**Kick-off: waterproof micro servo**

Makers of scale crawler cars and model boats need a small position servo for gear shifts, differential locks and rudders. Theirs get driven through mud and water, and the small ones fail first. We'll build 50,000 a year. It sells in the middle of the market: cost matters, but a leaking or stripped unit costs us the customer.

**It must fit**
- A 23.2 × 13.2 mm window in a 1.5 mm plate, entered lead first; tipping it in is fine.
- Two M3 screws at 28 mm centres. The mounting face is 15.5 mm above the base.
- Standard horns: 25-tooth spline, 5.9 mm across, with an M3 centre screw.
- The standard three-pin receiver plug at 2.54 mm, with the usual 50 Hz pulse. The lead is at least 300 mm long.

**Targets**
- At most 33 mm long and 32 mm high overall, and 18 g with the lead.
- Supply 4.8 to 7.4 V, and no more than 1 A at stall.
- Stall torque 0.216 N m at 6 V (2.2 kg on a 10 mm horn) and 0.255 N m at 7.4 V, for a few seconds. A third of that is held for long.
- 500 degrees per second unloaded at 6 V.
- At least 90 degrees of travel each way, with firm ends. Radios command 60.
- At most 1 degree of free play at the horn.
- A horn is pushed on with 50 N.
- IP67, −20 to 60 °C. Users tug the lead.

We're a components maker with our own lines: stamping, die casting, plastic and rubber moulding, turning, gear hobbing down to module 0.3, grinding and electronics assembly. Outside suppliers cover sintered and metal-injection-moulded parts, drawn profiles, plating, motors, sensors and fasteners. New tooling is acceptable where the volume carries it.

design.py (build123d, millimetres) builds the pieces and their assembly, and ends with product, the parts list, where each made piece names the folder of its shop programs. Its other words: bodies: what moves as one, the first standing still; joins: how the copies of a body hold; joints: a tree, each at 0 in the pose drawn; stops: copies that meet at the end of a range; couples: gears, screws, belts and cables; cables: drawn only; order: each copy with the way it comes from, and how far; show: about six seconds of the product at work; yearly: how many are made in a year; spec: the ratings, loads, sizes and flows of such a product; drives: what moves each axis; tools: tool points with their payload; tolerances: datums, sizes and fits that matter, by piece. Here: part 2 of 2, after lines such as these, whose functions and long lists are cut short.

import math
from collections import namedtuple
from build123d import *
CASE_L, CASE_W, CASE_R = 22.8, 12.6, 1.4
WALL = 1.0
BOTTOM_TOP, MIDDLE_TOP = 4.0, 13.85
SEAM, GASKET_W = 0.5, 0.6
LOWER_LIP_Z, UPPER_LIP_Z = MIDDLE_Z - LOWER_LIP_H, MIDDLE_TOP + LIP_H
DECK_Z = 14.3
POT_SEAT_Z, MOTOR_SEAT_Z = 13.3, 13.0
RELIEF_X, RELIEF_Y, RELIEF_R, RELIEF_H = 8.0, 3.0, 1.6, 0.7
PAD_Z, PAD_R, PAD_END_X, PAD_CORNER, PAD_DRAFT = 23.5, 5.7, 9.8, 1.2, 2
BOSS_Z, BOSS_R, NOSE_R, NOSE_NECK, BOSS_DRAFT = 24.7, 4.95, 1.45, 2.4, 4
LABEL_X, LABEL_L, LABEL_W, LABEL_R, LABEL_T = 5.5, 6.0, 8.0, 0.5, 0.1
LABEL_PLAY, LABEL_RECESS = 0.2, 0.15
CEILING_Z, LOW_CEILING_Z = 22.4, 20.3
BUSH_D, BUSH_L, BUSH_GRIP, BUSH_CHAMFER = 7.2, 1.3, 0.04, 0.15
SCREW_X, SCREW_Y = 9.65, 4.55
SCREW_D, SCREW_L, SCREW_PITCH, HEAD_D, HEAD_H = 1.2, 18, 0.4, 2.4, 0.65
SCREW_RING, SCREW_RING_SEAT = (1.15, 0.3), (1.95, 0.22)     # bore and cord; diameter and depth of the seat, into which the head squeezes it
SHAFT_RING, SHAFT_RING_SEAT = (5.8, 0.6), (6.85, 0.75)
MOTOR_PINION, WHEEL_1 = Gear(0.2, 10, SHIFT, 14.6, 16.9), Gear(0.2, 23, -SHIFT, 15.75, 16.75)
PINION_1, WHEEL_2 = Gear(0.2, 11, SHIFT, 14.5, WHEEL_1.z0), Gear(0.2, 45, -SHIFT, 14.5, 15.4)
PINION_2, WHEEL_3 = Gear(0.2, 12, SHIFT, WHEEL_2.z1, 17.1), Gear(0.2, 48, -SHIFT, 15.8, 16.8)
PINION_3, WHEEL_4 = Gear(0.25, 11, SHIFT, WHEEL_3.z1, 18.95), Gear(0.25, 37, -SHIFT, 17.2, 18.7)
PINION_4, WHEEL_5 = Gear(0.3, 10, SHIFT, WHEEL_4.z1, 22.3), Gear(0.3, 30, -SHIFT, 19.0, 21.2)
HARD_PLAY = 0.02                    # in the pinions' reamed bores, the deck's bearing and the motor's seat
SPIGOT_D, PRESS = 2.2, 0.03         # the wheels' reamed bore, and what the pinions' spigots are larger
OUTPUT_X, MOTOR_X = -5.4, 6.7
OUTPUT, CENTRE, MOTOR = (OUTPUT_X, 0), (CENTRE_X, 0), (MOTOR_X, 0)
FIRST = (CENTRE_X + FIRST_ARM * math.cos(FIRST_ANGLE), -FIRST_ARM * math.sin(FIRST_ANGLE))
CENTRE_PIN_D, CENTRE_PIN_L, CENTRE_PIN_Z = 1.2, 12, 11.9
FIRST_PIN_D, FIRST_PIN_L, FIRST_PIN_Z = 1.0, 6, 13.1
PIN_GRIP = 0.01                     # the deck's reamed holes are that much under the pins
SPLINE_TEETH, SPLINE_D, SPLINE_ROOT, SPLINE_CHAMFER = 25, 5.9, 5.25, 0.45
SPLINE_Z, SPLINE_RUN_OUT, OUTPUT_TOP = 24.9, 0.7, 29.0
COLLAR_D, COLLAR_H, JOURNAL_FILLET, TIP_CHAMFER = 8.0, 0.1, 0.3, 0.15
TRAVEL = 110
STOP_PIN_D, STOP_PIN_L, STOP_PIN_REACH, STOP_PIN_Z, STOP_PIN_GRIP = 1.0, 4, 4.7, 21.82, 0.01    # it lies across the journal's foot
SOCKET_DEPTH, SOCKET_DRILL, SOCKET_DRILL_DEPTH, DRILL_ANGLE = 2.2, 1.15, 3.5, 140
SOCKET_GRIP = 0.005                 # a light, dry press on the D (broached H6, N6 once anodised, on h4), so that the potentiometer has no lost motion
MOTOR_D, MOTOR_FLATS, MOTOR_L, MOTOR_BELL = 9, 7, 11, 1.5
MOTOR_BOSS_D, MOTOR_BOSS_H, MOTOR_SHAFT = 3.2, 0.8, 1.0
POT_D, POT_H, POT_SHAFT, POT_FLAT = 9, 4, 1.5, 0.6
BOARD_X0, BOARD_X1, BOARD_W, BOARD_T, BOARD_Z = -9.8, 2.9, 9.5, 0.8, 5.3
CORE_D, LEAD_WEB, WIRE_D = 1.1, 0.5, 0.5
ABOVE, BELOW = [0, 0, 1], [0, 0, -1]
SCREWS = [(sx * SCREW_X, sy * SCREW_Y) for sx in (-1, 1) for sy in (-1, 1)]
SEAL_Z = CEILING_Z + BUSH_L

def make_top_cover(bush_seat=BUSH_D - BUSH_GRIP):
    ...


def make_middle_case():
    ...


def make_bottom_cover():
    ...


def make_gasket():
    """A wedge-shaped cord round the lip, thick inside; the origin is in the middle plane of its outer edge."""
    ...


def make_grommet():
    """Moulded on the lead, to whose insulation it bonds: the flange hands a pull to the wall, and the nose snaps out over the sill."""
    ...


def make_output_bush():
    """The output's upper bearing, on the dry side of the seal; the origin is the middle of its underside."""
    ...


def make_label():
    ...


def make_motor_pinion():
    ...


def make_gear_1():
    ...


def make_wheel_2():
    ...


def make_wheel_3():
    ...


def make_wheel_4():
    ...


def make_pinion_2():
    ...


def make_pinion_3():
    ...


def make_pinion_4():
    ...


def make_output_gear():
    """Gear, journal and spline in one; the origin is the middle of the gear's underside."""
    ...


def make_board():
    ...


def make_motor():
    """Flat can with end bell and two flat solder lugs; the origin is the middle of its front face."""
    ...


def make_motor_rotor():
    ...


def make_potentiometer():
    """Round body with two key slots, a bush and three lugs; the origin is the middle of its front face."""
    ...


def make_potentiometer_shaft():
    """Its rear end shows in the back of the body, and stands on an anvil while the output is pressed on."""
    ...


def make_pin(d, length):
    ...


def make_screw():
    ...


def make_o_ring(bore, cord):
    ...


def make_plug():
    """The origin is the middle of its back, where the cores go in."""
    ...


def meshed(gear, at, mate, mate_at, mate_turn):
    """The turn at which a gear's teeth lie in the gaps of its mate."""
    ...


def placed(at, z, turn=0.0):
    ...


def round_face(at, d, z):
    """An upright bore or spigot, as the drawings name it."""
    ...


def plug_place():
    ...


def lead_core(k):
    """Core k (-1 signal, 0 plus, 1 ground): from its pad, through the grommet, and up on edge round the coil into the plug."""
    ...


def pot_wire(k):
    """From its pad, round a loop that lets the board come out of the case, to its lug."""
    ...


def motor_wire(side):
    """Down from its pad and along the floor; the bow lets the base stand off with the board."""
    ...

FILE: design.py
if __name__ == "__main__":
    gasket, screw, screw_ring = make_gasket(), make_screw(), make_o_ring(*SCREW_RING)
    turn_1 = meshed(PINION_1, FIRST, WHEEL_2, CENTRE, 0)
    assembly = Compound(children=[
        Location() * make_middle_case(),  # Middle case-1
        Location() * make_top_cover(),  # Top cover-1
        Location() * make_bottom_cover(),  # Bottom cover-1
        Location((0, 0, BOTTOM_TOP + SEAM / 2)) * gasket,  # Gasket-1
        Location((0, 0, MIDDLE_TOP + SEAM / 2), (180, 0, 0)) * gasket,  # Gasket-2
        Location() * make_grommet(),  # Grommet-1
        Location((LABEL_X, 0, PAD_Z - LABEL_RECESS)) * make_label(),  # Label-1
        *[Location((*at, RELIEF_H), (180, 0, 0)) * screw for at in SCREWS],  # Case screw
        *[placed(at, RELIEF_H + SCREW_RING_SEAT[1] / 2) * screw_ring for at in SCREWS],  # Screw seal
        placed(OUTPUT, SEAL_Z + SHAFT_RING_SEAT[1] / 2) * make_o_ring(*SHAFT_RING),  # Shaft seal-1
        placed(OUTPUT, CEILING_Z) * make_output_bush(),  # Output bush-1
        placed(CENTRE, CENTRE_PIN_Z) * make_pin(CENTRE_PIN_D, CENTRE_PIN_L),  # Centre pin-1
        placed(FIRST, FIRST_PIN_Z) * make_pin(FIRST_PIN_D, FIRST_PIN_L),  # First pin-1
        placed(MOTOR, MOTOR_SEAT_Z) * make_motor(),  # Motor-1
        placed(MOTOR, MOTOR_SEAT_Z) * make_motor_rotor(),  # Motor rotor-1
        placed(MOTOR, MOTOR_PINION.z1, meshed(MOTOR_PINION, MOTOR, WHEEL_1, FIRST, turn_1)) * Rot(180, 0, 0) * make_motor_pinion(),  # Motor pinion-1
        placed(FIRST, WHEEL_1.z0, turn_1) * make_gear_1(),  # Gear 1-1
        placed(CENTRE, WHEEL_2.z0) * make_wheel_2(),  # Wheel 2-1
        placed(CENTRE, PINION_2.z0, meshed(PINION_2, CENTRE, WHEEL_3, OUTPUT, 0)) * make_pinion_2(),  # Pinion 2-1
        placed(OUTPUT, WHEEL_3.z0) * make_wheel_3(),  # Wheel 3-1
        placed(OUTPUT, PINION_3.z0, meshed(PINION_3, OUTPUT, WHEEL_4, CENTRE, 0)) * make_pinion_3(),  # Pinion 3-1
        placed(CENTRE, WHEEL_4.z0) * make_wheel_4(),  # Wheel 4-1
        placed(CENTRE, PINION_4.z0, meshed(PINION_4, CENTRE, WHEEL_5, OUTPUT, 0)) * make_pinion_4(),  # Pinion 4-1
        placed(OUTPUT, WHEEL_5.z0) * make_output_gear(),  # Output gear-1
        Location((OUTPUT_X - STOP_PIN_REACH, 0, STOP_PIN_Z), (0, 90, 0)) * make_pin(STOP_PIN_D, STOP_PIN_L),  # Stop pin-1
        placed(OUTPUT, POT_SEAT_Z) * make_potentiometer(),  # Potentiometer-1
        placed(OUTPUT, POT_SEAT_Z) * make_potentiometer_shaft(),  # Potentiometer shaft-1
        Location((0, 0, BOARD_Z)) * make_board(),  # Board-1
        plug_place() * make_plug(),  # Plug with lead-1
    ])

BLUE, CASE_PLASTIC = "#2a58cf plastic", "PBT-GF30"        # it hardly swells in water, so the gears keep their centres
MOTOR_NAME = f"brushed DC motor, flat can {MOTOR_D} x {MOTOR_FLATS} x {MOTOR_L}, neodymium magnets, 7.4 V; at 6 V 0.76 A stall, 38000 rpm, 1.0 mNm"
POT_NAME = f"servo potentiometer 5k, {POT_D} mm, 240 deg, hardened steel D shaft {POT_SHAFT} h4"
JIG_ZONE, ARBOR_ZONE, MOULD_ZONE = 0.04, 0.02, 0.11     # diameters of the zones of position
BORE_BAND, SOCKET_BAND, GROOVE_BAND = [0, 0.02], [-0.02, 0.05], [-0.04, 0.04]
DECK_SEATS = [(OUTPUT, POT_SHAFT + HARD_PLAY, DECK_Z), (CENTRE, CENTRE_PIN_D - PIN_GRIP, DECK_Z), (FIRST, FIRST_PIN_D - PIN_GRIP, DECK_Z),
              (MOTOR, MOTOR_BOSS_D + HARD_PLAY, MOTOR_SEAT_Z + MOTOR_BOSS_H / 2)]
GEAR_AXES = {"gear 4": (CENTRE, WHEEL_4), "gear 3": (OUTPUT, WHEEL_3), "gear 2": (CENTRE, WHEEL_2), "gear 1": (FIRST, WHEEL_1), "rotor": (MOTOR, MOTOR_PINION)}

product = {
    "name": "Waterproof micro RC servo",
    "yearly": 50000,
    "pieces": {
        "Top cover": {"folder": "top_cover", "material": CASE_PLASTIC, "finish": BLUE},
        "Middle case": {"folder": "middle_case", "material": CASE_PLASTIC, "finish": BLUE},
        "Bottom cover": {"folder": "bottom_cover", "material": CASE_PLASTIC, "finish": BLUE},
        "Grommet": {"folder": "grommet", "material": "TPU", "finish": "black rubber"},
        "Label": {"folder": "label", "material": "PET", "finish": "#26262b plastic"},
        "Motor pinion": {"folder": "motor_pinion", "material": "brass C360", "finish": "brass"},
        "Gear 1": {"folder": "gear_1", "material": "acetal (POM)", "finish": "white plastic"},
        **{f"Wheel {n}": {"folder": f"wheel_{n}", "material": "brass C360", "finish": "brass"} for n in (2, 3, 4)},
        **{f"Pinion {n}": {"folder": f"pinion_{n}", "material": "alloy steel 42CrMo4", "finish": "blackened steel"} for n in (2, 3, 4)},
        "Output gear": {"folder": "output_gear", "material": "aluminium 7075-T6", "finish": "aluminium"},
        "Output bush": {"folder": "output_bush", "material": "brass C360", "finish": "brass"},
        "Board": {"folder": "board", "material": "FR4", "finish": "green plastic"},
        "Case screw": {"bought": "thread-forming micro screw for plastics 1.2 x 18, cross pan head, black zinc", "material": "steel", "finish": "blackened steel",
                       "threads": [{"male": True, "d": SCREW_D, "pitch": -SCREW_PITCH, "from": [0, 0, -SCREW_L + 5], "to": [0, 0, -SCREW_L]}]},
        "Gasket": {"folder": "gasket", "material": "silicone", "finish": "black rubber"},
        "Screw seal": {"bought": "ORING {}x{}".format(*SCREW_RING), "material": "rubber NBR"},
        "Shaft seal": {"bought": "ORING {}x{}".format(*SHAFT_RING), "material": "rubber NBR"},
        "Centre pin": {"bought": f"hardened and ground dowel pin {CENTRE_PIN_D} m6 x {CENTRE_PIN_L}", "material": "bearing steel 100Cr6", "finish": "steel"},
        "First pin": {"bought": f"hardened dowel pin DIN 6325 {FIRST_PIN_D:g} m6 x {FIRST_PIN_L}", "material": "bearing steel 100Cr6", "finish": "steel"},
        "Stop pin": {"bought": f"hardened dowel pin DIN 6325 {STOP_PIN_D:g} m6 x {STOP_PIN_L}", "material": "bearing steel 100Cr6", "finish": "steel"},
        "Motor": {"bought": MOTOR_NAME, "material": "steel", "finish": "zinc steel", "grams": 2.2},
        "Motor rotor": {"bought": MOTOR_NAME, "material": "steel", "finish": "steel", "grams": 1.1},
        "Potentiometer": {"bought": POT_NAME, "material": "PBT-GF30", "finish": "black plastic", "grams": 0.6},
        "Potentiometer shaft": {"bought": POT_NAME, "material": "steel", "finish": "steel", "grams": 0.3},
        # Sold and weighed with its lead, whose three cores are the first three cables
        "Plug with lead": {"bought": "JR servo plug, 3 pins 2.54, 3 A, on 350 mm of 26 AWG flat lead", "material": "PVC", "finish": "black plastic", "grams": 2.8},
    },
    # Gear 3 spins free on the potentiometer's shaft, which turns only with the output. Teeth, pins, journal and shaft seal get silicone grease with PTFE, NLGI 1.
    # A push on the output goes through gear 3 into the deck's boss after 0.1, a pull through the stop pin into the cover's ceiling after 0.08.
    "bodies": {
        "case": ["Middle case-1"],
        "output": ["Output gear-1", "Stop pin-1", "Potentiometer shaft-1"],
        **{f"gear {n}": [f"Wheel {n}-1", f"Pinion {n}-1"] for n in (4, 3, 2)},
        "gear 1": ["Gear 1-1"],
        "rotor": ["Motor rotor-1", "Motor pinion-1"],
    },
    "joins": [
        *[[f"Pinion {n}-1", f"Wheel {n}-1", "press"] for n in (2, 3, 4)],
        ["Motor pinion-1", "Motor rotor-1", "press"],
        ["Output gear-1", "Potentiometer shaft-1", "press"], ["Stop pin-1", "Output gear-1", "press"], ["Output bush-1", "Top cover-1", "press"],
        ["Centre pin-1", "Middle case-1", "press"], ["First pin-1", "Middle case-1", "press"],
        ["Motor-1", "Middle case-1", "glue"], ["Potentiometer-1", "Middle case-1", "glue"],
        ["Board-1", "Bottom cover-1", "glue"],      # a dab of sealant on each post, which peels off for repair
        ["Grommet-1", "Bottom cover-1", "snap"], ["Label-1", "Top cover-1", "glue"],
    ],
    "joints": [
        {"name": "output", "type": "hinge", "on": "case", "moves": "output", "at": [*OUTPUT, BOSS_Z], "axis": ABOVE, "range": [-TRAVEL, TRAVEL]},
        *[{"name": name, "type": "hinge", "on": "case", "moves": name, "at": [*at, gear.z0], "axis": ABOVE} for name, (at, gear) in GEAR_AXES.items()],
    ],
    "stops": [{"joint": "output", "at": end, "between": ["Stop pin-1", "Top cover-1"]} for end in (-TRAVEL, TRAVEL)],
    "couples": [
        {"follows": "gear 4", "drive": "output", "ratio": -WHEEL_5.teeth / PINION_4.teeth, "between": ["Pinion 4-1", "Output gear-1"]},
        {"follows": "gear 3", "drive": "gear 4", "ratio": -WHEEL_4.teeth / PINION_3.teeth, "between": ["Pinion 3-1", "Wheel 4-1"]},
        {"follows": "gear 2", "drive": "gear 3", "ratio": -WHEEL_3.teeth / PINION_2.teeth, "between": ["Pinion 2-1", "Wheel 3-1"]},
        {"follows": "gear 1", "drive": "gear 2", "ratio": -WHEEL_2.teeth / PINION_1.teeth, "between": ["Gear 1-1", "Wheel 2-1"]},
        {"follows": "rotor", "drive": "gear 1", "ratio": -WHEEL_1.teeth / MOTOR_PINION.teeth, "between": ["Motor pinion-1", "Gear 1-1"]},
    ],
    # 1.0 mN m x 380 x 0.65 (greased) gives 0.247 N m at 6 V and 0.31 at 7.4 V; 38000 rpm / 380 gives 600 deg/s, before friction.
    "drives": [{"joint": "output", "by": ["Motor-1", "Motor rotor-1"], "rated": 0.216, "peak": 0.255, "speed": 500, "brake": False}],
    # The 2.2 kg pull sideways on a horn, 10 from the axis, and stall the servo at 6 V; no horn is built
    "tools": [{"on": "Output gear-1", "at": [*OUTPUT, OUTPUT_TOP], "payload_kg": 2.2}],
    # Rails: VBAT, 4.8 to 7.4 V from the receiver by the lead, 0.94 A at stall; 3.3 V from regulator U2, 5 mA.
    # Motor: H-bridge Q1 to Q4 on VBAT, by two 30 AWG wires from J3. Potentiometer: 3.3 V and the ADC of U1, by three wires from J2.
    # Pulse: the white core, through R1 to U1. There is no brake, fan or stop button; the drive stops with its supply.
    "cables": [
        *[{"d": CORE_D, "finish": finish, "through": lead_core(k)} for k, finish in ((-1, "white plastic"), (0, "black plastic"), (1, "black plastic"))],
        *[{"d": WIRE_D, "finish": finish, "through": pot_wire(k)} for k, finish in ((-1, "red plastic"), (0, "yellow plastic"), (1, "green plastic"))],
        *[{"d": WIRE_D, "finish": finish, "through": motor_wire(side)} for side, finish in ((-1, "red plastic"), (1, "black plastic"))],
    ],
    "order": [
        {"put": ["Middle case-1"]},
        {"put": ["Centre pin-1", "First pin-1"], "from": ABOVE, "travel": 6},       # the first pin is pressed down to an anvil in the motor's pocket
        {"put": ["Potentiometer-1", "Potentiometer shaft-1"], "from": BELOW, "travel": 20},
        {"group": "motor", "steps": [{"put": ["Motor-1", "Motor rotor-1"]}, {"put": ["Motor pinion-1"], "from": ABOVE, "travel": 4}]},
        {"put": ["@motor"], "from": BELOW, "travel": 16},
        *[{"group": f"gear {n}", "steps": [{"put": [f"Pinion {n}-1"]}, {"put": [f"Wheel {n}-1"], "from": BELOW, "travel": 3}]} for n in (2, 3, 4)],
        {"put": ["@gear 2"], "from": ABOVE, "travel": 11},
        {"put": ["Gear 1-1"], "from": ABOVE, "travel": 11},
        {"put": ["@gear 3"], "from": ABOVE, "travel": 11},
        {"put": ["@gear 4"], "from": ABOVE, "travel": 9},
        {"group": "output", "steps": [{"put": ["Output gear-1"]}, {"put": ["Stop pin-1"], "from": [-1, 0, 0], "travel": 5}]},
        {"put": ["@output"], "from": ABOVE, "travel": 7},       # pressed on to a gauged height, with an anvil under the shaft's rear end
        {"put": ["Gasket-2"], "from": ABOVE, "travel": 17},
        {"group": "top", "steps": [{"put": ["Top cover-1"]}, {"put": ["Shaft seal-1"], "from": BELOW, "travel": 11}, {"put": ["Output bush-1"], "from": BELOW, "travel": 11}]},
        {"put": ["@top"], "from": ABOVE, "travel": 17},
        # The lead's crimped contacts go out through the window and draw the grommet into it; they then latch into the plug's housing.
        # The board is soldered on the base's posts; the wires of motor and potentiometer pass through the lower gasket and are long enough for that.
        {"group": "base", "steps": [{"put": ["Bottom cover-1"]}, {"put": ["Grommet-1"], "path": [[4.5, 0, 0], [0, 0, 6]]}, {"put": ["Board-1"], "from": ABOVE, "travel": 4}]},
        {"put": ["Gasket-1"], "from": BELOW, "travel": 4},
        {"put": ["@base"], "from": BELOW, "travel": 7},
        {"put": ["Plug with lead-1"], "from": ABOVE, "travel": 5},
        {"put": [f"Screw seal-{n}" for n in (1, 2, 3, 4)], "from": BELOW, "travel": 3},
        {"put": [f"Case screw-{n}" for n in (1, 2, 3, 4)], "from": BELOW, "travel": 20},
        {"put": ["Label-1"], "from": ABOVE, "travel": 3},
    ],
    # The deck's four seats are reamed in one jig, the cover's bush seat from its centre socket, and the spigots are ground on an arbor.
    "tolerances": {
        "Middle case": {"datums": [[0, CASE_W / 2 - WALL, UPPER_LIP_Z], [*CENTRE, DECK_Z], [*OUTPUT, DECK_Z]],
                        "features": [{**round_face(*seat), "position": JIG_ZONE} for seat in DECK_SEATS]},
        "Top cover": {"datums": [[SCREW_X, SCREW_Y - WALL, UPPER_LIP_Z], [*CENTRE, PAD_Z], [*OUTPUT, CEILING_Z + BUSH_L / 2]],
                      "features": [{**round_face(CENTRE, CENTRE_PIN_D + HARD_PLAY, PAD_Z), "size": SOCKET_BAND},
                                   {**round_face(OUTPUT, BUSH_D - BUSH_GRIP, CEILING_Z + BUSH_L / 2), "position": JIG_ZONE},
                                   {**round_face(OUTPUT, SHAFT_RING_SEAT[0], SEAL_Z + SHAFT_RING_SEAT[1] / 2), "size": GROOVE_BAND, "position": MOULD_ZONE}]},
        "Output gear": {"datums": [[SPLINE_D / 2, 0, CEILING_Z - WHEEL_5.z0], [(SPLINE_D + COLLAR_D) / 4, 0, 0]],
                        "features": [{**round_face((0, 0), POT_SHAFT - SOCKET_GRIP, SOCKET_DEPTH / 2), "size": "H6"}]},      # the D socket as broached, before anodising
        **{f"Pinion {n}": {"features": [{**round_face((0, 0), shaft + HARD_PLAY, 0), "size": BORE_BAND, "position": JIG_ZONE},
                                        {**round_face((0, 0), SPIGOT_D + PRESS, 0), "position": ARBOR_ZONE}]}
           for n, shaft in ((2, CENTRE_PIN_D), (3, POT_SHAFT), (4, CENTRE_PIN_D))},
    },
    "show": [{"move": {"output": 60}, "seconds": 1}, {"move": {"output": -60}, "seconds": 1.2}, {"move": {"output": TRAVEL}, "seconds": 1.4},
             {"move": {"output": -TRAVEL}, "seconds": 1.6}, {"move": {"output": 0}, "seconds": 1}],
    "spec": {"grams": 16, "volts": 7.4, "watts": 7, "ip": 67, "mates": [["Output gear-1", "M3"]],
             "loads": [{"joint": "output", "newton_metres": 0.31},       # the stall at 7.4 V
                       {"on": "Output gear-1", "newtons": 50, "way": BELOW, "at": [*OUTPUT, OUTPUT_TOP]}]},     # a horn is pushed on
}
